To: design team. Subject: remote-control robot cat toy, kick-off

Our customer is a toy importer that supplies two large retail chains. It wants a rechargeable robot cat for children from three. It buys 100,000 a year and reopens the price every year, so aim for US$8.50 ex works for the cat alone, with room to come down.

On command the cat travels, turns, sits, does push-ups and wiggles its rear. It also answers a pat on the head, makes sounds and shows lit heart-shaped eyes. A child can turn its head by hand. The body is in two shades of pink.

Targets:
- Standing size at most 200 mm high, 160 wide and 180 long, to suit the shelf box. Mass under 450 g.
- 0.2 m/s on hard indoor floors, and turns on the spot.
- Sitting lowers the rump by 20 mm or more within 1.5 s. The rear wiggles 25° each way. Poses hold without current.
- 0.6 h of play per charge from a 3.7 V supply, at a mean draw of 2.2 W.
- It obeys the customer's existing 38 kHz infrared handset from in front and from behind.
- It charges through a USB type C lead with a plug body of 12.35 x 6.5 mm, and must not move while charging.
- Toy safety standards apply. It survives their drop tests. Gaps between moving parts that a finger can reach stay under 5 mm or over 12 mm in every pose. The battery opens only with a tool, and its screws stay with the cover.
- A joint that a child forces gives way unharmed. Its push at the centre of a foot stays under 10 N.

We have a tool room, moulding, printing and assembly lines. Within an hour's drive there are suppliers for die casting, plush sewing, sheet metal, wire forms, turned parts, rubber, circuit boards, motors, cells and packaging.

**Design reasoning**

**What the poses ask of the joints**

I plan on 380 g, or 3.7 N. The hardest pose has one pair of legs nearly level while it carries about 60% of the weight. With a 56 mm leg that is 0.6 x 3.7 N x 56 mm = 0.12 N·m. Rolling the rump onto one rear wheel asks 1.9 N x 62 mm = 0.12 N·m. One drive of about 0.2 N·m therefore suits every posture joint.

**Rolling instead of walking**

A walking cat needs a hip and a knee drive in each leg, eight in all. With a 30 mm step it would have to take nearly seven steps a second to reach 0.2 m/s. The price rules that out. Instead, four rigid legs end in wheels 36.6 mm across, and the knees are only shaped. Two wheels are driven, and the cat steers by their difference.

For the poses I could drive each leg separately. A 25° roll over the 112 mm track would then need 47 mm of height difference, nearly the whole 54 mm rear leg, and a fourth gearbox. I choose three posture axes instead: front legs as a pair, rear legs as a pair, and a waist that rolls the rump. The rear wheels run free, so the legs can spread as the body sinks.

The three axes lie 71 mm above the floor, in the seam of the torso, so every drive drops into an open half shell. Swinging the rear legs back 45° lowers the hips by 25 mm and tips the chest up 22°. The hip turns 67° for this, and I allow it 70°.

Towards each other the legs get less. At 30° back and 70° forward, front and rear wheels would meet, and could trap a finger on the way. The controller therefore stops the front legs at 25° back and the rear legs at 20° forward. Behind the shoulder axis, the front legs then reach 27 mm and the rear wheels begin at 43 mm, which leaves 43 - 27 = 16 mm.

**One gearbox, used three times**

A spur train would pass the pose load back to the motor, which would then need current to hold it. A single-start worm has a lead angle of 5.7°, below the friction angle of 8.5° at a coefficient of 0.15, so it holds. The price decides that shoulders, waist and hips share one gearbox and one set of moulds.

The ratio is 20 x 2.6 x 2.6 x 4 = 541. A 0.6 W motor at an estimated 35% efficiency gives 0.6 x 0.35 / 1.05 rad/s = 0.2 N·m at 60°/s, against the 0.12 needed.

A child will force the joints. The output gear therefore drives its shaft through eight ramps, held by a spring of 12.4 N/mm x 3.4 mm = 42 N. I estimate slip at 0.33 N·m greased and 0.45 dry. After a slip, motor turns say nothing about the pose, so a hollow potentiometer sits on the shaft beyond the clutch.

The shafts are 4 mm hexagon steel with one corner milled off, so dog, hubs, coupling and sensor go on one way only. Gears, clutch dogs and leg hubs are acetal, which runs well on steel pins and in ABS. At slip the last pinion sees 0.33 N·m / 10 mm = 33 N, or about 56 MPa at the tooth root if one tip takes it all. Acetal yields near 65 MPa.

**Legs that come off their hubs but never slip**

Each cross shaft carries a pressed hub at both ends. The 15 mm journal of the hub runs in a 15.25 mm bore in the torso. The leg sits 6.5 mm deep on a tapered hexagon, 12.8 mm across flats, and a screw draws it tight. A dark pink ring fills the space between torso and leg and stops 0.2 mm short of the leg.

**Driving and turning**

A small motor lies in each front shin and drives its wheel through a worm and one spur pair, 60 to 1. At 130 rpm the cat makes 0.25 m/s.

Turning on the spot drags the rear treads sideways. With 1.9 N on them and a friction of 0.3, each driven wheel must give 1.9 x 0.3 x 100/112 = 0.51 N, or 9 mN·m. The motor gives 0.4 W x 0.4 / 10.5 rad/s = 15 mN·m. The rear treads are PVC so that they skid, and the front ones are softer TPE so that they grip. Four sprung teeth let go at an estimated 0.08 N·m when a hand turns the wheel.

**A head that is turned, patted and lit**

The head turns on a hollow collar with an O-ring as brake, and a lug stops it at 30° each way. A copper foil under the crown senses the pat. Behind a smoked polycarbonate visor, a black mask shapes the light into hearts and arcs. One infrared receiver looks through the visor, and a second looks back through the pale shell.

**Shells and colours at 100,000 a year**

Moulding suits this volume, and ABS suits the shells: it is tough for drops and takes cement. Most shell walls are 1.8 mm, with 1.5° of draft outside and 0.6° on most cores. Shells part on their seams, and their screws enter from below, behind or the inner side.

Painting the second pink would add masking to every cat. Ears, bib, collar, rings and knee plugs are therefore separate dark mouldings. This serves the price.

The gears keep all their teeth in one mould half. Six middle gears per cat make 600,000 a year, or about 210 machine hours with 16 cavities and a 20 s cycle. The shafts and front axles are turned from hexagon bar, and the rear axles are headed from wire. The springs are coiled.

**Power, boards and leads**

Play needs 2.2 W x 0.6 h = 1.3 Wh. A 0.4 Ah lithium cell holds 1.5 Wh. It lies in the rump on a foam pad that lets it swell, behind a door with two captive screws. The supply gives 1.6 A and a stalled posture motor takes 0.65 A, so the controller runs two posture joints at a time, or the two wheels. A plug in the charging socket cuts all drives.

The main board stands in slots in the rump. Leads cross the waist inside its 36 mm bore and hang in bows that pay out as it rolls. Those of the wheel motors pass slots in the front hubs, with their plugs already on. Eight cores pass the neck.

Motors, potentiometers, cell, speaker, switch, socket, receivers, pins, clips and screws are bought.

**Building it and opening it again**

1. Gearboxes are built and greased, then the legs. Each front wheel is screwed to its axle while the hexagon can still be held.
2. The legs are pressed on their shafts. The main board goes over the hip shaft before the rear legs.
3. The head is closed round its collar and screwed to the chest top.
4. The front legs and waist drive are laid in the chest bottom, and the top closes it.
5. The rump bottom comes up with the rear legs. The leads are plugged in from above, and the rump top closes round the waist.
6. The cell is plugged in through its door.

Chest and rump open again with screws. So does the head, because each half of an ear is cemented only to its own shell.

**Check against the brief**

- Size: met, at 180 mm high, 142 wide and 157 long, within 200, 160 and 180.
- Mass: met on the estimate of 380 g, under 450, to be weighed.
- Speed: met by calculation, 0.25 m/s for the 0.2 asked.
- Turning on the spot: to be tested, 9 mN·m needed against an estimated 15.
- Sitting: met by calculation, 25 mm in 1.1 s at 60°/s, against 20 mm in 1.5 s.
- Wiggle: met by calculation, 30° each way where 25° is the target.
- Push-ups: to be tested, with 0.12 N·m needed of an estimated 0.2.
- Pat, sounds and lit eyes: to be tested. Foil, speaker and mask are drawn, the LEDs not yet.
- Holding without current: to be tested, since thin grease brings the friction angle close to the worm's lead angle. If poses creep, the worm needs a larger diameter, which lowers its lead angle.
- Play: 1.48 Wh / 2.2 W = 0.67 h. To be tested, because the draw is an estimate.
- Handset: to be tested, above all through the rear shell. If that blocks too much, it needs a window.
- Charging: met. The recess of 12.9 x 7.1 mm takes the plug body, and the drives are cut.
- Drops and the rest of the toy standards: to be tested.
- Finger gaps: met at the leg rings and the waist, where they stay under 3 mm. Met by calculation between front and rear legs when they are driven, since the controller keeps 16 mm there. Missed when a hand forces these legs towards each other, where the gap passes through 5 to 12 mm. The clutches only limit the squeeze. Since stops against that would not give way, the customer must choose between the two targets. Gaps from the legs to torso, head and wheels, and under the chin, must still be measured in the model in every pose.
- Forced joints: 6.1 N at the centre of a foot greased, 8.3 N dry, to be tested. The push is higher nearer the pivot. At their end stops, waist and neck no longer give way, which misses the target. Turning further would strain their leads, so the customer must say whether firm stops that survive a twist test will do. A dry clutch would also load the last pinion beyond yield, at 56 x 0.45 / 0.33 = 76 MPa, so the grease matters. A softer clutch spring must bring this below 65 MPa before release.
- Battery door: met, with captive screws.
- Volume: not shown yet. Moulded, turned, headed and coiled parts suit it, but machine hours are worked out only for the middle gears. The other parts and the assembly must follow.
- Price: not costed. Parts and assembly must be priced against US$8.50 before tools are ordered. Wheels instead of walking legs, the shared gearbox and the moulded colours serve it.

There are three more weak spots, of which I accept the first and the last. Wheel moves are timed, without encoders. Nothing guards against a cell wired in reverse, so it must be ordered with the right pinout. As a reversed lithium cell can overheat, the main board must also block it before release, and this need is missed so far. The circuit has to be worked out: it must stay shut when a charger is plugged in, yet let the charger wake a good cell that its protection board has cut off. The model still lacks this block. There are no seals, so the cat stays indoors.

design.py (build123d, millimetres) builds the pieces and their assembly, and ends with product, the parts list, where each made piece names the folder of its shop programs. Its other words: bodies: what moves as one, the first standing still; joins: how the copies of a body hold; joints: a tree, each at 0 in the pose drawn; holds_by: the pair that keeps a setting, or hand, or load; flexible: thin and springy; stops: copies that meet at the end of a range; couples: gears, screws, belts and cables; rolls: how it runs on the floor; cables: drawn only; order: each copy with the way it comes from, and how far; show: about six seconds of the product at work; along: threaded on before the wire is fixed; yearly: how many are made in a year; spec: the ratings, loads, sizes and flows of such a product; drives: what moves each axis. Part 1 of 3:

FILE: design.py
"""A remote-controlled robot cat on four wheeled legs, with a waist that rolls."""
import math
from bisect import bisect
from functools import cache
from itertools import pairwise

from build123d import *


# ---- Skeleton. The cat looks along -y, +x is its left side, and the shoulders lie over y = 0.
SPINE_Z = 71  # shoulder, waist and hip axes, and the seam of the torso
WAIST_Y = 36.5
HIP_Y = 67
NECK_Y = -7.5  # neck axis, and the seam of the head
CHIN_Z = 102
LEG_X = 38  # seam of the legs
WHEEL_R = 18.3
FRONT_AXLE = (-20, WHEEL_R - SPINE_Z)  # back and up from the pivot of the leg
REAR_AXLE = (13.3, WHEEL_R - SPINE_Z)
SHOULDER_RANGE, WAIST_RANGE, HIP_RANGE, NECK_RANGE = (-80, 25), (-30, 30), (-20, 70), (-30, 30)  # the controller ends driven swings here, with 16 mm between front and rear legs

# ---- Mouldings
WALL = 1.8
THIN = 1.2  # gearbox, ribs and sleeves
SKIN_DRAFT = 1.5
CORE_DRAFT = 0.6
GAP = 0.15  # round a piece that lies in another
FAR = 40  # past any skin

# ---- Tapping screws 2.2 and their bosses
SCREW_D, SCREW_LENGTH, SHORT_SCREW_LENGTH, LONG_SCREW_LENGTH = 2.2, 6.5, 5, 13
PILOT_D, PASS_D, BOSS_D = 1.8, 2.5, 4.4
WELL_D, SLEEVE_D = 4.7, 7  # the well that sinks a head, and its outside
REGISTER, WELL_FLOOR = 0.8, 1.3  # each boss stands in a recess of the other shell

# ---- Skins, as guide rows: place along the body, half width, depth to each side of the seam, fullness
CHEST_ROWS = ((-28, 0, 0, 0, 2.4), (-28, 12, 7, 8, 2.4), (-18.5, 27, 17.5, 24, 2.4), (-3, 32.5, 25, 29, 2.4), (13, 29, 25.5, 26.5, 2.2),
              (27, 25, 24.5, 25, 2), (37, 23.8, 23.8, 23.8, 2), (51, 21, 21, 21, 2), (62, 10, 10, 10, 2), (62, 0, 0, 0, 2))
NAPE_ROWS = ((-5, 17, 21, 26, 2.4), (12, 16, 20, 26, 2.4), (26, 14.7, 15.5, 25, 2.4), (50, 12.5, 12.5, 23, 2.4))
THROAT_ROWS = ((-27.3, 0, 0, 0, 2.2), (-27.3, 24, 9, 9, 2.2), (-20.5, 38, 23.5, 23, 2.2), (-10, 55, 28.2, 29, 2.2), (8, 62, 27.3, 30, 2.2), (20, 65, 31.5, 32, 2.2), (70, 65, 34, 34, 2.2))
NAPE_EDGE, NAPE_FLARE = 2.5, 16
RUMP_ROWS = ((-54, 0, 0, 0, 2), (-54, 9, 9, 9, 2), (-44, 20, 21, 21, 2), (-30, 24.5, 24.5, 24.5, 2), (-18, 28.5, 26, 26.5, 2.1), (-3, 30, 29, 28, 2.3),
             (10, 30, 28.5, 29.5, 2.3), (23, 22, 20.5, 21, 2.3), (31.5, 9, 9, 8, 2.3), (31.5, 0, 0, 0, 2.3))
HEAD_ROWS = ((0, 0, 0, 0, 2.2), (0.6, 12, 27, 14, 2.2), (7.5, 32, 36, 25.5, 2.2), (19, 37.3, 36.3, 34, 2.2), (32, 33, 34, 36.5, 2.2), (46, 31, 31.5, 35.5, 2.2),
             (59, 24.5, 26.5, 27, 2.2), (67.3, 9, 12, 12, 2.2), (67.3, 0, 0, 0, 2.2))
MUZZLE = (1.2, 12, 7, 3)  # how far it swells, its half width and half height, and how far it lies below the nose

# ---- Head: x, height above the chin, and forward from the seam
VISOR_LINE = ((0, 52.4), (11, 51.6), (20, 49), (25.5, 44.5), (27.6, 37), (26.5, 29), (21.5, 25.8), (14, 26.5), (7, 27.4), (0, 27.7))
VISOR_SUNK, VISOR_BACK = 0.2, 3.1
NOSE_Y, NOSE_FOOT, NOSE_HEIGHT = 23.5, 33.5, 4.8
NOSE_LINE = ((0, 26.6), (3.4, 26.3), (4.9, 24.7), (2.8, 21.7), (0, 20.3))
MOUTH = ((0.3, 21), (3.9, 16.3), (10.4, 18.4))
WHISKERS = (((18, 20.3), (25.4, 23.9), (30.7, 25.9)), ((16.8, 16.1), (23.5, 16.3), (28.6, 16.2)))
LINE_WIDTH, LINE_RELIEF = 1.1, 0.5
EYE = (14.8, 38.3)
HEART = ((0, 3.3), (2.2, 4.4), (4.3, 1.7), (3.2, -2), (0, -4.6))
BROWS = (((-4.3, 7.2), (0, 8.9), (4.3, 7)), ((-4.8, -7.1), (0, -8.7), (4.6, -7.2)))
BROW_WIDTH = 1.5
MASK_INSET, MASK_BAND, MASK_FOOT, MASK_Z = VISOR_BACK + 0.05, (25, 53.6), 9, 14.5
LIGHT_WALLS, LIGHT_WALL_X = (32.8, 43.65), 19
LENS_ROWS, LENS_X = ((33.6, 42.85), (44.45, 48.6), (28.4, 32)), 20.8
MASK_RIBS, MASK_RIB = ((31.3, 28), (26.3, 48)), (3, 1.3)  # outer edge and height of the ribs behind visor and mask; width and thickness
RECEIVER_Y, RECEIVER_WINDOW = 38.2, 7
RECEIVER, RECEIVER_LENS_D, RECEIVER_RISE = (6.95, 5, 2.8), 4, 14.8  # TSOP38238, and how far a spacer lifts its face off the board
RECEIVER_LEADS, RECEIVER_PITCH, RECEIVER_HOLE_D, REAR_RECEIVER = 6, 2.54, 0.9, (-7, 50.5)  # its leads stand so far beside the lens
EYE_BOARD, EYE_BOARD_Y, EYE_BOARD_Z, BOARD_T = (44, 32), 33, 10.5, 1
EYE_PLUGS = {"head": (0, 20.5), "speaker": (-17, 25.8), "foil": (0, 45.6)}
EYE_SCREWS = ((-13, 21), (13, 21))
HEAD_SCREWS = ((-21, 14), (21, 14), (0, 56.5))
SPEAKER_Y, SPEAKER_Z, SPEAKER_D, SPEAKER_RIM, SPEAKER_DEPTH = 33, -27.5, 27, 2, 5
SPEAKER_SCREWS = ((-18.8, SPEAKER_Y), (18.8, SPEAKER_Y))
FOIL, FOIL_T, FOIL_TOP, FOIL_TILT = (15, 9), 0.1, 63.9, 5
EAR_ROOT, EAR_LEAN, EAR_NOD = (20.3, 52, 1.9), 22, 11.3  # the seam of an ear starts from that of the head, and leans forward
EAR_ROWS = ((-18, -23.5, 17.8, 6.1, 27.4), (-5, -22.6, 18.1, 5.8, 26.1), (4, -20.6, 16, 5.4, 23.4), (13, -16.5, 12.6, 5, 17.9), (21, -10.8, 7.4, 4.5, 10.2),
            (26.5, -4.5, 1, 3.2, 3.5), (26.5, -2, -2, 0, 0))  # height, inner and outer edge, depth to the front and to the back
EAR_FULLNESS, EAR_SEAM = (3.2, 1.9), 0.08  # in front and behind; the gap between the halves
EAR_WINDOW = ((-2, 19, 4), (4, 5, 15), (-7, -10, 4.5), (7.5, -10, 4.5), (-9, 0, 19.8))
EAR_WALL, LEAF_RIM, LEAF_DISH = 1.6, 3.7, 2.2  # the pale leaf in the ear: how far forward its rim and its floor lie
EAR_HEM = (-9.5, (0, -1, 0), (0.57, 1, 0.16))  # the lower edge: its height at the side, and the plane that it follows behind
EAR_PEG, EAR_PEG_D, EAR_PEG_Z = (20, 58), 2.2, -9  # locates the back of an ear in the back of the head

# ---- Neck: heights from the chin
COLLAR_D, COLLAR_FOOT = 18, -6.8
COLLAR_JOURNAL, COLLAR_FLANGE, COLLAR_CHAMFER, NECK_PAD, FLANGE_T = 15, 21, 0.6, 3.8, 1.5
COLLAR_TOP = NECK_PAD + 2.3
ORING_BORE, ORING_CORD, ORING_GROOVE_D = 12.5, 1.5, 12.8  # greased, and squeezed by a fifth
NECK_LUG = (5, 13)  # width and reach
COLLAR_SCREWS = ((0, -4.8), (0, 4.8))
NECK_SLOT = (10, 4)  # passes the plug of the head, JST SH of 9 x 2.8
BIB_WIDTH, BIB_TIP, BIB_SUNK, BIB_PROUD = 18, (-25, 9), 0.8, 0.3
BIB_YOKE = ((0, -0.5, 10.7), (0, -8.5, 11.2))
BAND, BAND_RELIEF, BAND_TOP = ((0, NECK_Y, 14.3), (-5, -20.3, 7.4), (5, -20.3, 7.4)), 0.8, 27.8  # the raised border of the bib, from above

# ---- Torso: the chest from the shoulder axis, the rump from the hip axis
CHEST_SCREWS = ((-16.6, -17.5), (16.6, -17.5), (-16.6, 10), (16.6, 10))
RUMP_SCREWS = ((-19.5, -20.5), (19.5, -20.5), (-16.6, 19.7), (16.6, 19.7))
CHEST_PANEL, PANEL_SUNK, PANEL_END = ((5.8, -9.2, 2.2), (-5.8, -9.2, 2.2), (-12, -30, 2.2), (12, -30, 2.2)), 0.7, -15
WAIST_R, WAIST_BORE_R, WAIST_FLANGE_R, WAIST_LIP = 20, 18, 21.6, 2.8
WAIST_BEVEL_R = 22.5  # where the chest starts to fall into the groove
WAIST_STOP, WAIST_KEY = WAIST_RANGE[1] + 3, 6  # where a key ends a roll that a hand forces, and half its width, in degrees
WAIST_STOP_X, WAIST_STOP_Z = WAIST_FLANGE_R * math.sin(math.radians(WAIST_STOP + WAIST_KEY)), (14, WAIST_FLANGE_R * math.cos(math.radians(WAIST_STOP + WAIST_KEY)))
BEARING_X = (22, 24.1)  # the rib that carries a leg hub
RING_R, RING_NECK_R, RING_X = 14, 12.6, (24.4, 28.5, 32.3)
HUB_X, HUB_D, HUB_FLANGE_D, HUB_AF, HUB_SEAT_X, HUB_END_X = 20.3, 15, 18, 12.8, 30.8, 39
HUB_SLOT = (-1.6, 1.6, -6.2, -3.1)  # passes the plug of a wheel motor, JST SH of 3 x 2.8
HUB_CORES, HUB_CORE_D, HUB_FLAT = 4.8, 2.2, 5.9  # circle and size of the holes that even out its walls; the flat that clocks the leg
HUB_SCREW, HUB_PILOT_D, HUB_PASS_D, HUB_GRIP = (2.6, 8), 2.1, 2.9, 7  # the grip is the part of the socket that has no draft
ROOT_BOSS_D, ROOT_FLOOR = 18.4, 2  # the socket of a leg
HUB_TURNS = {"front": 0, "rear": -90}  # the flats of shaft, hubs and sockets face down at the shoulders, and forward at the hips
SWITCH_Y, SOCKET_Y, PORT_Z, PORT_SCREW_X, PORT_PLATE = 19.5, 28, -17.7, 7.5, 0.6  # switch and charging socket
SWITCH_TRAVEL, KNOB = 2.6, 2.8
LAMP_Y, LAMP_Z, LAMP_D, LAMP_LEGS = 13.2, -21.2, 3, 4  # the LED that shows charging
USB_SHELL, USB_LENGTH, USB_PLUG = (8.9, 3.2), 6.5, (12.9, 7.1)  # USB type C receptacle, and room for a plug of 12.35 x 6.5
CELL, CELL_Y, BAY_ROOF = (20, 32, 8), -1, -15  # lithium pouch cell 802030 with its protection board
BAY = (CELL[0] + 0.8, CELL[1] + 0.8)
CELL_PAD, CELL_PAD_SQUEEZE = (13, 20, 1.5), 0.45  # foam that holds the cell and lets it swell
CELL_PLUG_Y, PLUG_POCKET, PLUG_WINDOW = -1, (17.8, 12), (5.3, 6.8)  # the plug of the cell lies beside it: reach and length of its pocket, and the way to its socket
DOOR_SCREWS, DOOR_FLOOR = ((0, -20.8, -22.5), (0, 18.9, -18.4)), 1.7  # x, y, seat; from there to the head
DOOR_SCREW_LENGTH, DOOR_SCREW_NECK, DOOR_CLIP = 9.5, 5.5, (1.5, 4, 0.4)  # captive in the door by a clip DIN 6799 1.5 on its neck
NAIL_NOTCH = (0.7, 7, -25.5)  # beside the door, where it also clears the mark of the gate: width, length, floor
MAIN_BOARD, MAIN_BOARD_X, MAIN_BOARD_Y = (41, 34.3), 11, 0.5
BOARD_GUIDE_TOP, BOARD_FINGERS = 8, (-13, 9)
MAIN_PLUGS = {"shoulder": (-8.5, 14.6, 0, 5), "waist": (0.7, 14.6, 0, 5), "hip": (9.9, 14.6, 0, 5), "head": (-15.7, 6.5, -90, 8), "power": (15.7, 5.4, 90, 6),
              "left wheel": (-10.3, 4.2, 90, 2), "right wheel": (10.3, 4.2, -90, 2)}  # JST SH, clear of seam and hub: place, turn, ways
TAIL_LINE = ((22, 14.5), (27, 25), (29, 34), (27.7, 43), (26.7, 51), (29.5, 57.5), (35.5, 59), (42, 56.5))
TAIL_ROOT_R, TAIL_TIP_R = 3.9, 2
TAIL_SOCKET, TAIL_STEM_D, TAIL_SEAT_Z = (0, 24.4), 4.4, 11

# ---- Legs: back and up from the pivot, and out from the seam. Outlines run anticlockwise round circles; a hollow has a negative radius.
FRONT_KNEE, REAR_KNEE, KNEE_R, KNEE_OUT = (-1.5, -22.5), (20, -14.6), 8.3, 12
FRONT_THIGH = ((0, 0.7, 12.3), (-1, -19, 7), (0.8, -7, 11.3))
FRONT_SHIN = ((-0.4, -24.5, 6.7), (-20.7, -23.8, -9), (-19, -49.5, 15.3), (-13.5, -44, 20.7))
REAR_THIGH = ((1, 0.8, 13), (4, -5.5, 13.3), (17.5, -13.7, 7.5), (6, -2, 12.4))
REAR_SHIN = ((19.7, -16.5, 7.4), (-14.3, -22, -24), (13.3, -51.3, 15), (22, -46, 16.3))
THIGH_IN, SHIN_OUT, SHIN_EDGE = -5.5, 10.3, 3
WHEEL_WELL_R, WHEEL_WELL_Z = 17.2, 8.8
FRONT_SCREWS = (FRONT_KNEE, (-25, -43.6), (-3.3, -55.6))
REAR_SCREWS = (REAR_KNEE, (14.5, -60.6), (27, -42))
KNEE_RING, PLUG_D, PLUG_SUNK = (5.5, 6.6), 7, 0.9
AXLE_BOSS_Z = 12
THIGH_RIBS = {"front": (4.1, 7), "rear": (3.6, 4)}  # two ribs from hub to knee: how far aside, and how far short of the knee
THIGH_RIB_T, THIGH_RIB_TOP = 1.5, 4.1

# ---- Wheels, out from the seam of the leg
HUB_BACK, TREAD_Z, TREAD_CROWN, CAP_TOP = 9.3, (13.5, 24), 4.6, 33
HUB_BACK_R, TREAD_R, DRUM_R = 15.4, (17.3, 16.7), 14.8
WHEEL_BOSS_Z = (12.3, 21)
WHEEL_KEYS = 6
REAR_PIN_D, REAR_PIN_LENGTH, REAR_PIN_HEAD = 3, 18, (5.4, 1.2)

# ---- Gears
MODULE, PRESSURE_ANGLE, BACKLASH, SHIFT = 0.5, 20, 0.1, 0.3
PINION_TEETH, WORM_WHEEL_TEETH, MIDDLE_TEETH, OUTPUT_TEETH, AXLE_TEETH = 10, 20, 26, 40, 30
WORM_PITCH_R, WORM_SPAN = 2.5, (-3.5, 2)
WORM_LEAD = math.pi * MODULE
WORM_CENTRES = WORM_PITCH_R + MODULE * WORM_WHEEL_TEETH / 2
WORM_WHEEL_FACE, WORM_PINION_FACE, MIDDLE_FACE, MIDDLE_PINION_FACE = 3, 4.2, 2.6, 6.8
PIN_D, PIN_LENGTH, PIN_BOSS_D, END_PLAY = 1.5, 14, 3.3, 0.15
PIN_SEAT_D, PIN_GUIDE_D = PIN_D - 0.015, PIN_D + 0.1  # pushed in at one end, guided at the other
SHAFT_AF, SHAFT_CHAMFER = 4, 0.2  # hexagon bar
SHAFT_FLAT, SHAFT_PRESS = 1.7, 0.05  # one corner is milled to this radius, so that each piece goes on one way only; interference across the flats
CLIP_GROOVE, CLIP_D, CLIP_T = 3.2, 7, 0.6  # DIN 6799 3.2, on the front axles
MOTOR_TAG_X, MOTOR_TAIL, SENSOR_LUG = 3.3, 1.1, 2.5
MOTOR_SHAFT_D, MOTOR_NOSE_D, MOTOR_SETBACK = 1.5, 4, 6  # the motor's face stands so far from the middle of the worm wheel
POSTURE_MOTOR, WHEEL_MOTOR = (15.5, 12, 18.6), (12, 10, 15)  # sizes 030 and N20: across the round, across the flats, length

# ---- Posture gearbox, the same at shoulders, waist and hips
BOX_X, WAIST_BOX_Y = -12.5, 34.8  # where its floor lies in the cat
BOX_DEPTH, MOTOR_Z = 18.8, 12.7
BOX_TOP = BOX_DEPTH + THIN
PIN_CIRCLE = MODULE * (OUTPUT_TEETH + PINION_TEETH) / 2
PIN_STEP = 2 * math.degrees(math.asin(MODULE * (MIDDLE_TEETH + PINION_TEETH) / 4 / PIN_CIRCLE))
PIN_ANGLES = (13, 13 - PIN_STEP, 13 - 2 * PIN_STEP)  # worm wheel, upper and lower middle gear
BOX_PINS = tuple((PIN_CIRCLE * math.cos(math.radians(a)), PIN_CIRCLE * math.sin(math.radians(a))) for a in PIN_ANGLES)
BOX_SCREWS = ((19, -1.4), (-9.4, -12))
BOX_OUTLINE = ((*BOX_SCREWS[1], 2.6), (*BOX_PINS[2], 8.5), (*BOX_PINS[1], 8.5), (*BOX_SCREWS[0], 2.6), (14.2, 12, 3), (6, 17, 2.4), (-7.5, 17, 2.4), (-9.6, 14, 2.4))
BOX_PEGS, PEG_D, PEG_LENGTH = ((0, -12.5), (0, 12.5)), 3.6, 2.2
LOWER_GEAR_Z, UPPER_GEAR_Z = 1.45, 8.1
OUTPUT_Z, OUTPUT_WEB_Z, OUTPUT_FOOT = (1.9, 6.45), (2.9, 4.4), -0.2
OUTPUT_JOURNAL_D, OUTPUT_CUP_D, OUTPUT_RECESS_D = 15, 12.6, 15
CLUTCH_TEETH, CLUTCH_R = 8, (5, 7.2)
CLUTCH_TOOTH = (2.65, 0.8, 0.65)  # root, crest and height at the mean radius: it slips at 0.33 N m greased, and at 0.45 dry
DOG_Z, DOG_SLEEVE_D = (-6.5, OUTPUT_WEB_Z[1] + 0.1, OUTPUT_Z[1]), 7.2  # end of the sleeve, and both faces of the flange
SPRING_WIRE, SPRING_D, SPRING_COILS, SPRING_FITTED, SPRING_FREE = 1.2, 9.9, 2.5, 7.5, 10.9
DOG_CLIP = (6, 12, 0.7)  # DIN 6799 6: groove, outside, thickness
DOG_CLIP_Z = OUTPUT_WEB_Z[0] - SPRING_FITTED - DOG_CLIP[2]
BUSH_D, BUSH_Z = 8, (BOX_DEPTH - 1.1, BOX_TOP - 0.2)
SENSOR, SENSOR_ROTOR_D = (11, 2.1), 6.2
SHAFT_END_X = 32.3
CROSS_SHAFT_Z, WAIST_SHAFT_Z = (-SHAFT_END_X - BOX_X, SHAFT_END_X - BOX_X), (-11.3, BOX_TOP + SENSOR[1])
COUPLING_Z, COUPLING_ARM = (-11.4, -6.6), (13, 4.5, 3.6)  # the arm: reach, width, thickness

# ---- Wheel drive in a front shin
DRIVE_ANGLE, MOTOR_ANGLE = 10, 45
DRIVE_CENTRES = MODULE * (AXLE_TEETH + PINION_TEETH) / 2
DRIVE_PIN = (FRONT_AXLE[0] + DRIVE_CENTRES * math.cos(math.radians(DRIVE_ANGLE)), FRONT_AXLE[1] + DRIVE_CENTRES * math.sin(math.radians(DRIVE_ANGLE)))
DRIVE_PIN_Z = -6.2
AXLE_GEAR_Z, AXLE_SLEEVE_D = (3.3, 6.3), 7
WHEEL_CLUTCH_TEETH, WHEEL_CLUTCH_TOOTH = 4, (2.1, 0.9, 0.7)  # it slips at about 0.08 N m, twice what the motor gives
WHEEL_SPRING_WIRE, WHEEL_SPRING_D, WHEEL_SPRING_COILS, WHEEL_SPRING_FITTED, WHEEL_SPRING_FREE = 0.7, 6.6, 3, 5.3, 9.1
AXLE_CLIP_Z = AXLE_GEAR_Z[0] - WHEEL_SPRING_FITTED - CLIP_T
GEAR_REST, GEAR_REST_D = (FRONT_AXLE[0] - 6, FRONT_AXLE[1]), 2.4  # a post that keeps the axle gear off the worm when the clutch slips
AXLE_Z, AXLE_JOURNAL_D, AXLE_CHAMFER = (-6.8, -4.4, WHEEL_BOSS_Z[1]), 2.5, 0.3  # end, shoulder, end
AXLE_STEM_D, AXLE_STEM_CHAMFER, AXLE_STEM_Z = 3.5, 0.15, AXLE_GEAR_Z[0] - 1  # gear and wheel sit on it; its shoulder stops a pull on the wheel
AXLE_THREAD, AXLE_DRILLED = (2, 0.4, 5.5), (7, 0.48)  # M2: diameter, pitch, depth; the drill's depth and point
CAP_FLOOR, CAP_SCREW_LENGTH = 1.6, 6


# ======== Plain features ========

def lean(height, angle=CORE_DRAFT):
    return abs(height) * math.tan(math.radians(angle))


def rod(at, d, z0, z1):
    return Solid.make_cylinder(d / 2, abs(z1 - z0), Plane((*at, min(z0, z1))))


def block(x0, x1, y0, y1, z0, z1):
    return Solid.make_box(abs(x1 - x0), abs(y1 - y0), abs(z1 - z0), Plane((min(x0, x1), min(y0, y1), min(z0, z1))))


def prism(face, z0, z1):
    return Solid.extrude(Pos(0, 0, z0) * face, (0, 0, z1 - z0))


def post(at, d, root, tip, angle=CORE_DRAFT):
    """A boss or core pin along z: d across at its tip, and drafted toward its root."""
    return Solid.make_cone(d / 2 + lean(tip - root, angle), d / 2, abs(tip - root), Plane((*at, root), z_dir=(0, 0, tip - root)))


def pilot(at, mouth, floor):
    """The cored hole for a tapping screw."""
    return post(at, PILOT_D - 2 * lean(floor - mouth), mouth, floor)


def drafted(face, root, tip, angle=CORE_DRAFT):
    """The face at the root, narrowing toward the tip."""
    body = Solid.extrude_taper(face, (0, 0, abs(tip - root)), angle)
    return Pos(0, 0, root) * (body if tip > root else body.mirror(Plane.XY))


def rib(x0, x1, y0, y1, root, tip):
    """A rib or core blade along z with these sizes at its tip."""
    grow = 2 * lean(tip - root)
    return drafted(Pos((x0 + x1) / 2, (y0 + y1) / 2) * Face.make_rect(abs(x1 - x0) + grow, abs(y1 - y0) + grow), root, tip)


def polygon(points):
    return Face(Wire.make_polygon(points))


def hexagon(across):
    return polygon([Vector(across / math.sqrt(3), 0).rotate(Axis.Z, 60 * k) for k in range(6)])


def keyed(across, flat):
    """A hexagon whose corner on -x is cut off at this distance from the middle."""
    return hexagon(across).split(Plane.YZ.offset(-flat))


def shaft_hole(play):
    """For a keyed shaft, with its flat on -x."""
    return keyed(SHAFT_AF + play, SHAFT_FLAT + play / 2)


def shaft_seat(z0, z1, play=-SHAFT_PRESS):
    return prism(shaft_hole(play), z0, z1)


def lead_in(at, d, mouth, way, size=0.3):
    """The cone that eases a pin into a hole of this diameter, which runs from its mouth this way along z."""
    return Solid.make_cone(d / 2 + size, d / 2 - 0.1, size + 0.1, Plane((*at, mouth), z_dir=(0, 0, way)))


def turned(points):
    """A body about z through points (radius, z)."""
    return Solid.revolve(polygon([(r, 0, z) for r, z in points]), 360, Axis.Z)


def half_turned(points, side):
    """The half on one side of z = 0 of a body about y through points (radius, y)."""
    return Solid.revolve(polygon(points), 180, Axis((0, 0, 0), (0, -side, 0)))


def along_x(y, d, x0, x1, z=0):
    return Solid.make_cylinder(d / 2, abs(x1 - x0), Plane((min(x0, x1), y, z), z_dir=(1, 0, 0)))


def along_y(x, d, y0, y1, z=0):
    return Solid.make_cylinder(d / 2, abs(y1 - y0), Plane((x, min(y0, y1), z), z_dir=(0, 1, 0)))


def belt(circles, inset=0.0):
    """The face inside a line that runs anticlockwise round circles (x, y, radius), from one tangent to the next."""
    wheels = [(Vector(x, y), r - inset) for x, y, r in circles]
    normals = [(b - a).normalized().rotate(Axis.Z, -math.degrees(math.acos((ra - rb) / (b - a).length))) for (a, ra), (b, rb) in pairwise(wheels + wheels[:1])]
    edges = []
    for k, ((centre, r), (after, r_after)) in enumerate(pairwise(wheels + wheels[:1])):
        edges.append(Edge.make_tangent_arc(centre + normals[k - 1] * r, normals[k - 1].rotate(Axis.Z, 90), centre + normals[k] * r))
        edges.append(Edge.make_line(centre + normals[k] * r, after + normals[k] * r_after))
    return Face(Wire(edges))


def corners(x, y, width, height, r):
    """The circles of a rounded rectangle."""
    return tuple((x + i * (width / 2 - r), y + j * (height / 2 - r), r) for i, j in ((1, 1), (-1, 1), (-1, -1), (1, -1)))


def mirrored_line(half):
    """The face inside a smooth line that is the same on both sides of x = 0."""
    return Face(Wire([Edge.make_spline([Vector(p) for p in (*half[::-1], *((-x, y) for x, y in half[1:-1]))], periodic=True)]))


def stroke(points, width):
    """A line of some width along the arc through three points."""
    with BuildSketch() as line:
        SlotArc(Edge.make_three_point_arc(*points), width)
    return line.face()


def both(shapes):
    """The shapes on the left side, and their mirror images on the right."""
    return [*shapes, *(shape.mirror(Plane.YZ) for shape in shapes)]


def wells(places, side, top=0.0):
    """Screw wells in a shell on that side of the seam: the holes from outside, the sleeves round them, and their registers."""
    floor = top + side * (REGISTER + WELL_FLOOR)
    holes = [post(at, WELL_D, side * FAR, floor).fuse(rod(at, PASS_D, floor + side, top + side * REGISTER / 2)) for at in places]
    return holes, [post(at, SLEEVE_D, side * FAR, top) for at in places], [rod(at, BOSS_D + GAP, top - side, top + side * REGISTER) for at in places]


def bosses(places, side, depths, top=0.0):
    """The bosses that stand in those registers: their ends past the seam, their stems, and their pilot holes."""
    end = top - side * REGISTER
    return ([rod(at, BOSS_D, end, side * 0.5) for at in places], [post(at, BOSS_D, side * FAR, 0) for at in places],
            [pilot(at, end - side / 2, side * depth) for at, depth in zip(places, depths)])


def hollowed(outside, inside):
    with BuildPart() as shell:
        add(outside)
        add(inside, mode=Mode.SUBTRACT)
    return shell.part


def mirror_image(piece, about):
    with BuildPart() as other:
        add(piece)
        mirror(about=about, mode=Mode.REPLACE)
    return other.part


# ======== Sculpted bodies ========

@cache
def faired(rows):
    """The smooth run of rows that the guide rows span."""
    for _ in range(5):
        cut = [tuple(a + (b - a) * t for a, b in zip(p, q)) for p, q in pairwise(rows) for t in (0.25, 0.75)]
        rows = [rows[0], *cut[1:-1], rows[-1]]
    return rows


def egg(rows, centre=(0, 0, 0), upright=False):
    """A body with these rows along y (or z, if upright), as its reach from the centre in any direction, less an inset."""
    table = faired(rows)
    places = [row[0] for row in table]

    def holds(x, y, z):
        place, depth = (z, y) if upright else (y, z)
        if not places[0] < place < places[-1]:
            return False
        k = bisect(places, place)
        t = (place - places[k - 1]) / (places[k] - places[k - 1])
        _, width, plus, minus, full = (a + (b - a) * t for a, b in zip(table[k - 1], table[k]))
        return abs(x / width) ** full + abs(depth / (plus if depth > 0 else minus)) ** full < 1

    @cache
    def skin(way):
        near, far = 0, 90
        for _ in range(22):
            middle = (near + far) / 2
            near, far = (middle, far) if holds(*(c + w * middle for c, w in zip(centre, way))) else (near, middle)
        return near

    def reach(way, inset):
        length, step = skin(tuple(way)), 0.02
        if not inset:
            return length
        across = way.cross(Vector(0.3, 0.5, 0.8)).normalized() * step
        slopes = [(skin(tuple((way + aside).normalized())) - skin(tuple((way - aside).normalized()))) / (2 * step * length) for aside in (across, way.cross(across))]
        return length - inset * min(math.hypot(1, *slopes), 3.5)
    return reach


def blend(a, b, width):
    """The larger of two reaches, with a fillet where they come within the width of each other."""
    return max(a, b) + max(width - abs(a - b), 0) ** 2 / (4 * width) if width > 0 else max(a, b)


def dome(reach, centre, side, inset, rings=16, spokes=48):
    """The half of a body on one side of z = 0, lofted through rings, and leaning in from the seam for draft."""
    def spot(rise, turn):
        way = Vector(math.sin(turn) * math.cos(rise), math.cos(turn) * math.cos(rise), side * math.sin(rise))
        return Vector(centre) + way * reach(way, inset) * (1 - lean(math.sin(rise), SKIN_DRAFT) * math.cos(rise) ** 8)

    loops = [[spot(math.radians(88.8) * i / rings, math.tau * k / spokes) for k in range(spokes)] for i in range(rings + 1)]
    tip = loops[-1]
    crown = Plane(sum(tip, Vector()) / spokes, z_dir=(tip[0] - tip[spokes // 2]).cross(tip[spokes // 4] - tip[-spokes // 4]))
    loops[-1] = [point.project_to_plane(crown) for point in tip]
    return Solid.make_loft([Wire([Edge.make_spline(loop, periodic=True, parameters=list(range(spokes + 1)))]) for loop in loops])


def horn(rows, side, inset=0.0, count=18, spokes=32):
    """An ear along y that nods and closes to a tip."""
    last, full = len(rows) - 1, EAR_FULLNESS[side < 0]
    table = faired(tuple((y - inset * (k >= last - 1), x0 + inset * (k < last), x1 - inset * (k < last), max(front - inset if side > 0 else back - inset * 1.3, 0))
                         for k, (y, x0, x1, front, back) in enumerate(rows)))
    steps = [0]
    for p, q in pairwise(table):
        steps.append(steps[-1] + math.dist(p[:3], q[:3]))
    wires = []
    for i in range(count + 1):
        k = bisect(steps, run := steps[-1] * 0.985 * i / count)
        y, x0, x1, depth = (a + (b - a) * (run - steps[k - 1]) / (steps[k] - steps[k - 1]) for a, b in zip(table[k - 1], table[k]))
        points = []
        for turn in range(spokes):
            c, s = math.sin(math.tau * turn / spokes), -side * math.cos(math.tau * turn / spokes)
            swell = (abs(c) ** full + abs(s) ** full) ** (-1 / full)
            points.append(((x0 + x1) / 2 + (x1 - x0) / 2 * c * swell, y, EAR_ROOT[2] + y * math.tan(math.radians(EAR_NOD)) + depth * s * swell))
        wires.append(Wire([Edge.make_spline(points, periodic=True, parameters=list(range(spokes + 1)))]))
    return Solid.make_loft(wires)


def pad(circles, height, edge, inset=0.0):
    """A drafted pad on z = 0 with a rounded edge; a negative height hangs it below."""
    body = drafted(belt(circles, inset), 0, abs(height) - inset, SKIN_DRAFT)
    if edge > inset:
        body = body.fillet(edge - inset, body.faces().sort_by(Axis.Z)[-1].edges())
    return body if height > 0 else body.mirror(Plane.XY)


def cushion(face, crown, height, full, count=12):
    """A pad on the face that rolls over from its edge to the crown; fullness 2 is round, 4 nearly square."""
    sections = []
    for k in range(count + 1):
        c, s = math.cos(math.radians(87 * k / count)), math.sin(math.radians(87 * k / count))
        swell = (c ** full + s ** full) ** (-1 / full)
        size = c * swell * (1 - lean(s * swell, SKIN_DRAFT))
        sections.append(Pos(*crown, height * s * swell) * (Pos(-crown[0], -crown[1]) * face.outer_wire()).scale(size, about=(0, 0, 0)))
    return Solid.make_loft(sections)


chest_reach = egg(CHEST_ROWS)
nape_reach = egg(NAPE_ROWS, upright=True)
throat_reach = egg(THROAT_ROWS)
rump_reach = egg(RUMP_ROWS)
brow_reach = egg(HEAD_ROWS, (0, NOSE_Y, 0))
skull_reach = egg(HEAD_ROWS, (0, SPEAKER_Y, 0))


def shoulders_reach(way, inset):
    """The chest, flowing into the neck; the neck is a column that the throat cuts off aslant."""
    neck = -blend(-nape_reach(way, inset), -throat_reach(way, inset), NAPE_EDGE)
    return blend(chest_reach(way, inset), neck, NAPE_FLARE * way.Z ** 2)


def face_reach(way, inset):
    swell, width, height, drop = MUZZLE
    spot = way * HEAD_ROWS[3][2]
    return brow_reach(way, inset) + swell * math.exp(-(spot.X / width) ** 2 - ((spot.Y + drop) / height) ** 2) * way.Z ** 2


@cache
def chest_skin(side, inset=0.0):
    return dome(shoulders_reach, (0, 0, 0), 1, inset, 26, 64) if side > 0 else dome(chest_reach, (0, 0, 0), -1, inset)


@cache
def rump_skin(side, inset=0.0):
    return dome(rump_reach, (0, 0, 0), side, inset)


@cache
def head_skin(side, inset=0.0):
    """The face (side 1) or the back of the head (side -1)."""
    return dome(face_reach, (0, NOSE_Y, 0), 1, inset, 18, 56) if side > 0 else dome(skull_reach, (0, SPEAKER_Y, 0), -1, inset, 16, 56)


# ======== Teeth ========

def teeth(count, shift=0.0):
    """The face of an involute wheel with a tooth on +x."""
    alpha, pitch_r = math.radians(PRESSURE_ANGLE), MODULE * count / 2
    base_r, tip_r, root_r = pitch_r * math.cos(alpha), pitch_r + MODULE * (1 + shift - abs(shift) / 3), pitch_r - MODULE * (1.25 - shift)
    thickness = MODULE * (math.pi / 2 + 2 * shift * math.tan(alpha)) - BACKLASH / 2
    start_r = max(base_r, root_r + MODULE / 4)

    def flank(r, hand):
        roll = math.acos(min(base_r / r, 1))
        return Vector(r, 0).rotate(Axis.Z, hand * math.degrees(thickness / (2 * pitch_r) + math.tan(alpha) - alpha - math.tan(roll) + roll))

    radii = (start_r, (start_r + tip_r) / 2, tip_r)
    tooth = [Edge.make_three_point_arc(*(flank(r, -1) for r in radii)), Edge.make_line(flank(tip_r, -1), flank(tip_r, 1)),
             Edge.make_three_point_arc(*(flank(r, 1) for r in radii[::-1])),
             Edge.make_three_point_arc(flank(start_r, 1), Vector(root_r, 0).rotate(Axis.Z, 180 / count), flank(start_r, -1).rotate(Axis.Z, 360 / count))]
    return Face(Wire([edge.rotate(Axis.Z, 360 * k / count) for k in range(count) for edge in tooth]))


def meshed(centre, angle, count, other, other_count):
    """The angle at which a wheel at "other" meshes with one that stands at this angle."""
    line = math.degrees(math.atan2(other[1] - centre[1], other[0] - centre[0]))
    return line + 180 - (180 - (line - angle) * count) / other_count


def motor_place(wheel, z, heading, hand):
    """A motor whose shaft points along the heading, with the worm wheel on its left (hand 1) or right (-1); its x points to that wheel."""
    shaft = Vector(1, 0).rotate(Axis.Z, heading)
    to_wheel = shaft.rotate(Axis.Z, 90 * hand)
    return Plane(Vector(*wheel, z) - to_wheel * WORM_CENTRES - shaft * MOTOR_SETBACK, x_dir=to_wheel, z_dir=shaft)


def worm_place(motor, wheel_angle):
    """The worm on that motor, turned so that a tooth of the wheel lies in its groove."""
    line = math.degrees(math.atan2(-motor.x_dir.Y, -motor.x_dir.X))
    tooth = math.radians(math.remainder(wheel_angle - line, 360 / WORM_WHEEL_TEETH)) * MODULE * WORM_WHEEL_TEETH / 2
    return motor.location * Pos(0, 0, MOTOR_SETBACK) * Rot(0, 0, -360 * tooth * worm_sense(motor) / WORM_LEAD)


def worm_sense(motor):
    """1 if the teeth of a wheel that turns about +z run along the motor's shaft, -1 if against it."""
    return round(Vector(0, 0, 1).cross(-motor.x_dir).dot(motor.z_dir))


BOX_MOTOR = motor_place(BOX_PINS[0], MOTOR_Z, 0, -1)
SHIN_MOTOR = motor_place(DRIVE_PIN, 0, MOTOR_ANGLE + 180, 1)


# ======== Gears and shafts ========

def make_worm():
    """Single start, right-handed; pressed on the motor's shaft."""
    tip_r, root_r, slope = WORM_PITCH_R + MODULE, WORM_PITCH_R - 1.25 * MODULE, math.tan(math.radians(PRESSURE_ANGLE))
    half = lambda r: WORM_LEAD / 4 + BACKLASH / 2 + (r - WORM_PITCH_R) * slope
    section = polygon([(r, 0, way * half(r)) for r, way in ((root_r, -1), (tip_r + 0.1, -1), (tip_r + 0.1, 1), (root_r, 1))])
    groove = Solid.sweep(section, Wire([Edge.make_helix(WORM_LEAD, WORM_LEAD, WORM_PITCH_R)]), is_frenet=True)
    with BuildPart() as worm:
        add(Rot(0, 0, 90) * rod((0, 0), 2 * tip_r, *WORM_SPAN))
        for turn in range(-3, 3):
            add(Pos(0, 0, turn * WORM_LEAD) * groove, mode=Mode.SUBTRACT)
        add(rod((0, 0), MOTOR_SHAFT_D - 0.05, *WORM_SPAN), mode=Mode.SUBTRACT)
    return worm.part


def make_worm_wheel():
    """The ends of the pinion's teeth are bevelled, to find their mesh."""
    foot, root = WORM_WHEEL_FACE / 2, MODULE * PINION_TEETH / 2 - 0.2
    top = foot + WORM_PINION_FACE
    with BuildPart() as wheel:
        add(prism(teeth(PINION_TEETH, SHIFT), foot, top))
        add(turned([(0, foot), (root + 1, foot), (root + 1, top - 0.6), (root, top), (0, top)]), mode=Mode.INTERSECT)
        extrude(teeth(WORM_WHEEL_TEETH), foot, both=True)
        Hole((PIN_D + 0.1) / 2)
    return wheel.part


def make_middle_gear():
    with BuildPart() as gear:
        extrude(teeth(PINION_TEETH, SHIFT), MIDDLE_PINION_FACE)
        add(prism(teeth(MIDDLE_TEETH, -SHIFT), MIDDLE_PINION_FACE, MIDDLE_PINION_FACE + MIDDLE_FACE))
        Hole((PIN_D + 0.1) / 2)
    return gear.part


def tooth_section(tooth, r, z, spread=1.0):
    root, crest, height = tooth
    return polygon([(r, spread * y / 2, z + rise) for y, rise in ((-root, 0), (root, 0), (crest, height), (-crest, height))])


def clutch_teeth(r0, r1, more=0.0):
    """Ramps that stand on the web of the output gear. Their flanks fan out from the axis, so that they bear all along."""
    root, crest, height = CLUTCH_TOOTH
    tooth = (root, crest - (root - crest) * more / height, height + more)
    ramp = Solid.make_loft([tooth_section(tooth, r, OUTPUT_WEB_Z[1], 2 * r / sum(CLUTCH_R)).outer_wire() for r in (r0, r1)], ruled=True)
    return [Rot(0, 0, 360 * k / CLUTCH_TEETH) * ramp for k in range(CLUTCH_TEETH)]


def wheel_clutch_teeth():
    r0, r1 = 1.3, AXLE_SLEEVE_D / 2 + 0.2
    ramp = Solid.extrude(tooth_section(WHEEL_CLUTCH_TOOTH, r0, WHEEL_BOSS_Z[0]), (r1 - r0, 0, 0))
    return [Rot(0, 0, 360 * k / WHEEL_CLUTCH_TEETH) * ramp for k in range(WHEEL_CLUTCH_TEETH)]


def make_output_gear():
    """Free on the sleeve of the dog. When a child forces the joint, it sinks against the spring and its ramps jump."""
    under, over = OUTPUT_WEB_Z
    with BuildPart() as gear:
        add(prism(teeth(OUTPUT_TEETH, -SHIFT), *OUTPUT_Z))
        add(rod((0, 0), OUTPUT_JOURNAL_D, OUTPUT_FOOT, OUTPUT_Z[0]))
        chamfer(gear.edges().sort_by(Axis.Z)[0], 0.3)
        add([post((0, 0), OUTPUT_CUP_D, OUTPUT_FOOT, under), post((0, 0), OUTPUT_RECESS_D, OUTPUT_Z[1], over)], mode=Mode.SUBTRACT)
        add(clutch_teeth(CLUTCH_R[0], OUTPUT_RECESS_D / 2 + 0.3))
        Hole(DOG_SLEEVE_D / 2 + 0.1)
    return gear.part


def make_clutch_dog():
    """Pressed on the shaft. Its sleeve carries gear, spring and clip, so that the spring's force stays within the clutch."""
    (end, under, top), (groove, _, thickness) = DOG_Z, DOG_CLIP
    r, flange, low, high = DOG_SLEEVE_D / 2, CLUTCH_R[1] + 0.1, DOG_CLIP_Z, DOG_CLIP_Z + thickness + 0.05
    with BuildPart() as dog:
        add(turned([(0, end), (r - 0.3, end), (r, end + 0.3), (r, low), (groove / 2, low), (groove / 2, high), (r, high), (r, under), (flange, under), (flange, top), (0, top)]))
        add(clutch_teeth(CLUTCH_R[0] - 0.2, flange + 0.5, 0.1), mode=Mode.SUBTRACT)
        add([shaft_seat(end, top), lead_in((0, 0), SHAFT_AF, top, -1, 0.5)], mode=Mode.SUBTRACT)
    return dog.part


def make_shaft_bush():
    """Pressed on the shaft, it runs in the lid and keeps the load of the gears off the sensor."""
    with BuildPart() as bush:
        add(rod((0, 0), BUSH_D, *BUSH_Z))
        chamfer(bush.edges().sort_by(Axis.Z)[0], 0.3)
        add([shaft_seat(*BUSH_Z), lead_in((0, 0), SHAFT_AF, BUSH_Z[0], 1, 0.4)], mode=Mode.SUBTRACT)
    return bush.part


def coil(wire, outer, fitted):
    """The room that a fitted coil spring takes."""
    with BuildPart() as spring:
        with BuildSketch():
            Circle(outer / 2)
            Circle(outer / 2 - wire, mode=Mode.SUBTRACT)
        extrude(amount=fitted)
    return spring.part


def make_clutch_spring():
    return coil(SPRING_WIRE, SPRING_D, SPRING_FITTED)


def make_wheel_spring():
    return coil(WHEEL_SPRING_WIRE, WHEEL_SPRING_D, WHEEL_SPRING_FITTED)


def hexagon_shaft(section, z0, z1):
    """Hexagon bar with chamfered ends."""
    corner, flat = SHAFT_AF / math.sqrt(3), SHAFT_AF / 2
    end, cone = flat - SHAFT_CHAMFER, corner + 0.1 - flat + SHAFT_CHAMFER
    with BuildPart() as shaft:
        add(prism(section, z0, z1))
        add(turned([(0, z0), (end, z0), (corner + 0.1, z0 + cone), (corner + 0.1, z1 - cone), (end, z1), (0, z1)]), mode=Mode.INTERSECT)
    return shaft.part


def groove_span(clip_z):
    return clip_z - 0.025, clip_z + CLIP_T + 0.025


def make_cross_shaft():
    return hexagon_shaft(keyed(SHAFT_AF, SHAFT_FLAT), *CROSS_SHAFT_Z)


def make_waist_shaft():
    return hexagon_shaft(keyed(SHAFT_AF, SHAFT_FLAT), *WAIST_SHAFT_Z)


def make_waist_coupling():
    """Pressed on the waist shaft; its arms lie in forks of the rump, which also keep it on."""
    reach, width, thickness = COUPLING_ARM
    with BuildPart() as coupling:
        add(post((0, 0), 7.6, *COUPLING_Z))
        add(drafted(belt(corners(0, 0, width, 2 * reach, 1)), COUPLING_Z[0], COUPLING_Z[0] + thickness))
        add([shaft_seat(*COUPLING_Z), lead_in((0, 0), SHAFT_AF, COUPLING_Z[1], -1, 0.4)], mode=Mode.SUBTRACT)
    return coupling.part


def make_axle_gear():
    """Free on the axle. Its sleeve is the outer journal, and a spring holds the teeth on its end in the wheel."""
    r, foot, top = AXLE_SLEEVE_D / 2, AXLE_GEAR_Z[1], WHEEL_BOSS_Z[0] + WHEEL_CLUTCH_TOOTH[2]
    with BuildPart() as gear:
        add(rod((0, 0), AXLE_SLEEVE_D + 1, foot, WHEEL_BOSS_Z[0]))
        add(wheel_clutch_teeth())
        add(turned([(0, foot), (r, foot), (r, top - 0.3), (r - 0.3, top), (0, top)]), mode=Mode.INTERSECT)
        add(prism(teeth(AXLE_TEETH, -SHIFT), *AXLE_GEAR_Z))
        add(post((0, 0), AXLE_STEM_D + GAP, top, AXLE_GEAR_Z[0]), mode=Mode.SUBTRACT)
    return gear.part


def make_front_axle():
    """A socket holds its hexagon while the wheel's screw is driven."""
    end, shoulder, tip = AXLE_Z
    low, high = groove_span(AXLE_CLIP_Z)
    thread, pitch, depth = AXLE_THREAD
    core, (drilled, point) = (thread - pitch) / 2, AXLE_DRILLED
    r, stem = AXLE_JOURNAL_D / 2, AXLE_STEM_D / 2
    with BuildPart() as axle:
        add(hexagon_shaft(hexagon(SHAFT_AF), shoulder, AXLE_STEM_Z))
        add(turned([(CLIP_GROOVE / 2, low), (SHAFT_AF, low), (SHAFT_AF, high), (CLIP_GROOVE / 2, high)]), mode=Mode.SUBTRACT)
        add(turned([(0, AXLE_STEM_Z), (stem, AXLE_STEM_Z), (stem, tip - AXLE_STEM_CHAMFER), (stem - AXLE_STEM_CHAMFER, tip), (0, tip)]))
        add(turned([(0, end), (r - AXLE_CHAMFER, end), (r, end + AXLE_CHAMFER), (r, shoulder), (0, shoulder)]))
        add(turned([(0, tip), (thread / 2, tip), (thread / 2, tip - depth), (core, tip - depth), (core, tip - drilled), (0, tip - drilled - point)]), mode=Mode.SUBTRACT)
    return axle.part


def make_rear_axle():
    """A headed pin; its knurled end is pressed into the shin."""
    r, (head_d, head_t) = REAR_PIN_D / 2, REAR_PIN_HEAD
    with BuildPart() as pin:
        add(turned([(0, -REAR_PIN_LENGTH), (r - 0.3, -REAR_PIN_LENGTH), (r, 0.5 - REAR_PIN_LENGTH), (r, 0), (head_d / 2, 0), (head_d / 2, head_t), (0, head_t)]))
        fillet(pin.edges().filter_by(GeomType.CIRCLE).sort_by(Axis.Z)[-1], 0.4)
    return pin.part


# ======== Posture gearbox ========

BOX_GEAR_Z = (MOTOR_Z, UPPER_GEAR_Z, LOWER_GEAR_Z)
BOX_GEAR_SPANS = ((MOTOR_Z - WORM_WHEEL_FACE / 2, MOTOR_Z + WORM_WHEEL_FACE / 2 + WORM_PINION_FACE),
                  *((z, z + MIDDLE_PINION_FACE + MIDDLE_FACE) for z in BOX_GEAR_Z[1:]))
BOX_PIN_Z = (BOX_TOP - PIN_LENGTH, BOX_TOP - PIN_LENGTH, 0)

@cache
def gearbox_case_forms():
    across, flats, length = POSTURE_MOTOR
    face, y, _ = BOX_MOTOR.origin
    back, seat = face - length, MOTOR_Z - flats / 2
    with BuildPart() as outside:
        add(drafted(belt(BOX_OUTLINE), BOX_DEPTH, 0))
        add(rib(back - 0.1 - THIN, back + 1, y - 3.2, y + 3.2, MOTOR_Z + 1, 0))  # cradle of the motor's tail
        add([post(at, PEG_D - 0.05, 0, -PEG_LENGTH) for at in BOX_PEGS])
        add(post((0, 0), OUTPUT_JOURNAL_D + 0.2, -1, THIN + 0.1), mode=Mode.SUBTRACT)
        add(rod(BOX_PINS[2], PIN_SEAT_D, -1, THIN + 0.2), mode=Mode.SUBTRACT)
    with BuildPart() as inside:
        add(drafted(belt(BOX_OUTLINE, THIN), BOX_DEPTH, THIN))
        add(rib(back - 0.1, face, y - across / 2 - 0.1, y + across / 2, BOX_DEPTH, seat))
        add(block(back - 3, back, y - 4, y + 4, MOTOR_Z + 1, BOX_DEPTH))
        add([rib(x, x + THIN, y + 0.6, y + across, 0, seat) for x in (back + 4.5, face - 3)], mode=Mode.SUBTRACT)
        add(rib(face + 0.15, face + 0.15 + THIN, y - 1.65, y + across + 1, 0, MOTOR_Z + 3), mode=Mode.SUBTRACT)
        for x0, x1 in ((back - 3, back + 0.1), (face - 0.1, face + 2)):
            add([along_x(y, MOTOR_NOSE_D + 0.1, x0, x1, MOTOR_Z), block(x0, x1, y - MOTOR_NOSE_D / 2 - 0.05, y + MOTOR_NOSE_D / 2 + 0.05, MOTOR_Z, BOX_DEPTH)])
        add([post(at, BOSS_D - 0.2, 0, BOX_DEPTH) for at in BOX_SCREWS], mode=Mode.SUBTRACT)
        add([post(at, PIN_BOSS_D, 0, span[0] - END_PLAY) for at, span in zip(BOX_PINS, BOX_GEAR_SPANS)], mode=Mode.SUBTRACT)
        add([pilot(at, BOX_DEPTH, BOX_DEPTH - 12) for at in BOX_SCREWS])
        add([rod(at, PIN_SEAT_D, z, MOTOR_Z) for at, z in zip(BOX_PINS[:2], BOX_PIN_Z)])
    return outside.part, inside.part


def make_gearbox_case():
    return hollowed(*gearbox_case_forms())


def make_gearbox_lid():
    size = SENSOR[0]
    with BuildPart() as lid:
        add(drafted(belt(BOX_OUTLINE), BOX_DEPTH, BOX_TOP))
        add([post(at, PIN_BOSS_D, BOX_DEPTH, span[1] + END_PLAY) for at, span in zip(BOX_PINS, BOX_GEAR_SPANS)])
        add([post(at, PIN_BOSS_D, BOX_TOP, BOX_TOP + 0.8) for at in BOX_PINS[:2]])  # close the holes over the two higher pins
        add(post((-5.5, -4.5), 2.6, BOX_DEPTH, OUTPUT_Z[1] + 0.2))  # keeps the clutch in its journal
        with BuildSketch(Plane.XY.offset(BOX_TOP)):  # fence round the sensor, open for its lugs
            Rectangle(size + 2, size + 2)
            Rectangle(size + 0.1, size + 0.1, mode=Mode.SUBTRACT)
            with Locations((0, -size / 2)):
                Rectangle(size - 2, 3, mode=Mode.SUBTRACT)
        extrude(amount=1.2)
        add(rod((0, 0), BUSH_D + GAP, BOX_DEPTH, BOX_TOP), mode=Mode.SUBTRACT)
        add([rod(at, PASS_D, BOX_DEPTH, BOX_TOP) for at in BOX_SCREWS], mode=Mode.SUBTRACT)
        add([rod(at, PIN_GUIDE_D, 0, z + PIN_LENGTH + 0.1) for at, z in zip(BOX_PINS, BOX_PIN_Z)], mode=Mode.SUBTRACT)
    return lid.part


# ======== Bought parts ========

def motor_can(across, flats, length):
    """The shaft points along +z from the face; the two tags lie behind."""
    with BuildPart() as can:
        with BuildSketch():
            Circle(across / 2)
            Rectangle(across, flats, mode=Mode.INTERSECT)
        extrude(amount=-length)
        add(rod((0, 0), MOTOR_NOSE_D, -length - MOTOR_TAIL, 1.3))
        add([block(x - 0.7, x + 0.7, 0.3 - flats / 3, -flats / 3, -length, -length - MOTOR_TAIL) for x in (-MOTOR_TAG_X, MOTOR_TAG_X)])
        add(rod((0, 0), MOTOR_SHAFT_D + 0.04, 1 - length, 2), mode=Mode.SUBTRACT)
    return can.part


def motor_rotor(length):
    with BuildPart() as rotor:
        add(rod((0, 0), MOTOR_SHAFT_D, 1.05 - length, MOTOR_SETBACK + WORM_SPAN[1]))
    return rotor.part


def make_posture_motor():
    return motor_can(*POSTURE_MOTOR)


def make_posture_motor_rotor():
    return motor_rotor(POSTURE_MOTOR[2])


def make_wheel_motor():
    return motor_can(*WHEEL_MOTOR)


def make_wheel_motor_rotor():
    return motor_rotor(WHEEL_MOTOR[2])


def make_position_sensor():
    size, height = SENSOR
    with BuildPart() as sensor:
        extrude(belt(corners(0, 0, size, size, 0.8)), height)
        add([block(x - 0.4, x + 0.4, -size / 2, -size / 2 - SENSOR_LUG, 0.9, 1.2) for x in (-SENSOR_LUG, 0, SENSOR_LUG)])
        Hole(SENSOR_ROTOR_D / 2 + 0.1)
    return sensor.part


def make_position_sensor_rotor():
    """It floats in its case. The wiper stands in the middle of its 333 degrees when the flat faces away from the lugs."""
    with BuildPart() as rotor:
        add(rod((0, 0), SENSOR_ROTOR_D, 0, SENSOR[1]))
        add(shaft_seat(0, SENSOR[1], 0.01), mode=Mode.SUBTRACT)
    return rotor.part


def make_gear_pin():
    with BuildPart() as pin:
        add(rod((0, 0), PIN_D, 0, PIN_LENGTH))
        chamfer(pin.edges().filter_by(GeomType.CIRCLE), 0.15)
    return pin.part


def e_clip(groove, outside, thickness):
    """DIN 6799; it opens toward +x."""
    throat, mouth = 0.42 * groove, 0.6 * groove
    with BuildPart() as clip:
        with BuildSketch():
            Circle(outside / 2)
            Circle(groove / 2, mode=Mode.SUBTRACT)
            Polygon((0, -throat), (0.375 * groove, -throat), (outside / 2, -mouth), (outside / 2, mouth), (0.375 * groove, throat), (0, throat), align=None, mode=Mode.SUBTRACT)
        extrude(amount=thickness)
    return clip.part


def make_retaining_clip():
    return e_clip(CLIP_GROOVE, CLIP_D, CLIP_T)


def make_clutch_clip():
    return e_clip(*DOG_CLIP)


def make_door_clip():
    return e_clip(*DOOR_CLIP)


def pan_screw(d, length, head_d, head_t, point, neck=None):
    """A captive screw has a neck (diameter, length) between head and thread."""
    shank = [(d / 2, -neck[1]), (neck[0] / 2, -neck[1]), (neck[0] / 2, 0)] if neck else [(d / 2, 0)]
    with BuildPart() as screw:
        add(turned([(0, -length), (d / 2 - point / 2, -length), (d / 2, point - length), *shank, (head_d / 2, 0), (head_d / 2, head_t), (0, head_t)]))
        fillet(screw.edges().filter_by(GeomType.CIRCLE).sort_by(Axis.Z)[-1], head_t / 2.4)
        add([Rot(0, 0, turn) * block(-1.1, 1.1, -0.25, 0.25, head_t - 1, head_t) for turn in (0, 90)], mode=Mode.SUBTRACT)
    return screw.part


def make_screw():
    return pan_screw(SCREW_D, SCREW_LENGTH, 4.2, 1.8, 1.76)


def make_short_screw():
    return pan_screw(SCREW_D, SHORT_SCREW_LENGTH, 4.2, 1.8, 1.76)


def make_long_screw():
    return pan_screw(SCREW_D, LONG_SCREW_LENGTH, 4.2, 1.8, 1.76)


def make_hub_screw():
    return pan_screw(*HUB_SCREW, 4.9, 2.16, 2.08)


def make_door_screw():
    return pan_screw(SCREW_D, DOOR_SCREW_LENGTH, 4.2, 1.8, 0.6, (DOOR_CLIP[0], DOOR_SCREW_NECK))


def make_wheel_screw():
    return pan_screw(AXLE_THREAD[0], CAP_SCREW_LENGTH, 4, 1.6, 0.3)


def make_neck_o_ring():
    with BuildPart() as ring:
        Torus((ORING_BORE + ORING_CORD) / 2, ORING_CORD / 2)
    return ring.part


def make_cell():
    with BuildPart() as cell:
        Box(*CELL)
        fillet(cell.edges().filter_by(Axis.Y), 1.5)
    return cell.part


def make_cell_pad():
    with BuildPart() as cell_pad:
        Box(*CELL_PAD)
    return cell_pad.part


def make_speaker():
    """It faces -z from z = 0."""
    r = SPEAKER_D / 2
    with BuildPart() as speaker:
        add(turned([(0, 0.8), (r - 2, 0.4), (r - 1.5, 0), (r, 0), (r, SPEAKER_RIM), (r - 2, SPEAKER_RIM), (7, SPEAKER_RIM + 1), (7, SPEAKER_DEPTH), (0, SPEAKER_DEPTH)]))
        add([block(x - 1, x + 1, -8, -10.5, SPEAKER_RIM, SPEAKER_RIM + 1.3) for x in (-2.5, 2.5)])
    return speaker.part


def make_infrared_receiver():
    """It looks along z. Its leads are bent down through a spacer, which stands on the board at z = 0."""
    (length, width, thickness), r = RECEIVER, RECEIVER_LENS_D / 2
    middle = RECEIVER_RISE - thickness / 2
    with BuildPart() as receiver:
        add(block(-2.8, length - 2.8, -width / 2, width / 2, RECEIVER_RISE - thickness, RECEIVER_RISE))
        add(Pos(0, 0, RECEIVER_RISE) * Solid.make_sphere(r, angle1=0))
        for y in (-RECEIVER_PITCH, 0, RECEIVER_PITCH):
            add([block(length / 2, RECEIVER_LEADS + 0.15, y - 0.25, y + 0.25, middle - 0.15, middle + 0.15), block(RECEIVER_LEADS - 0.15, RECEIVER_LEADS + 0.15, y - 0.25, y + 0.25, -2, middle)])
        add(block(RECEIVER_LEADS - 1.3, RECEIVER_LEADS + 1.3, -3.7, 3.7, 0, middle - 1.4))
    return receiver.part


def make_charge_lamp():
    """LED, 3 mm."""
    r = LAMP_D / 2
    with BuildPart() as lamp:
        add([rod((0, 0), LAMP_D + 0.8, 0, 1), rod((0, 0), LAMP_D, 1, 3.66), Pos(0, 0, 3.66) * Solid.make_sphere(r, angle1=0)])
        add([block(x - 0.25, x + 0.25, -0.25, 0.25, -LAMP_LEGS, 0) for x in (-1.25, 1.25)])
    return lamp.part


def mounting_plate(width):
    with BuildPart() as plate:
        extrude(belt(corners(0, 0, 2 * PORT_SCREW_X + 4.4, width, 1.5)), PORT_PLATE)
        with Locations((-PORT_SCREW_X, 0), (PORT_SCREW_X, 0)):
            Hole(PASS_D / 2)
    return plate.part


def make_power_switch():
    with BuildPart() as switch:
        add(mounting_plate(5.4))
        add(block(-5.2, 5.2, -2.6, 2.6, 0, 3))
        add([block(x - 0.2, x + 0.2, -0.7, 0.7, 3, 4) for x in (-3, 0, 3)])
        reach = (KNOB + SWITCH_TRAVEL) / 2
        add([block(-reach, reach, -KNOB / 2 - 0.05, KNOB / 2 + 0.05, 0, 1), block(-reach - 1.5, reach + 1.5, -1.9, 1.9, 0.6, 2.6)], mode=Mode.SUBTRACT)
    return switch.part


def make_power_switch_slider():
    with BuildPart() as slider:
        add([block(-KNOB / 2, KNOB / 2, -KNOB / 2, KNOB / 2, -9, 1), block(-KNOB / 2 - 1.4, KNOB / 2 + 1.4, -1.85, 1.85, 0.65, 2.55)])
    return slider.part
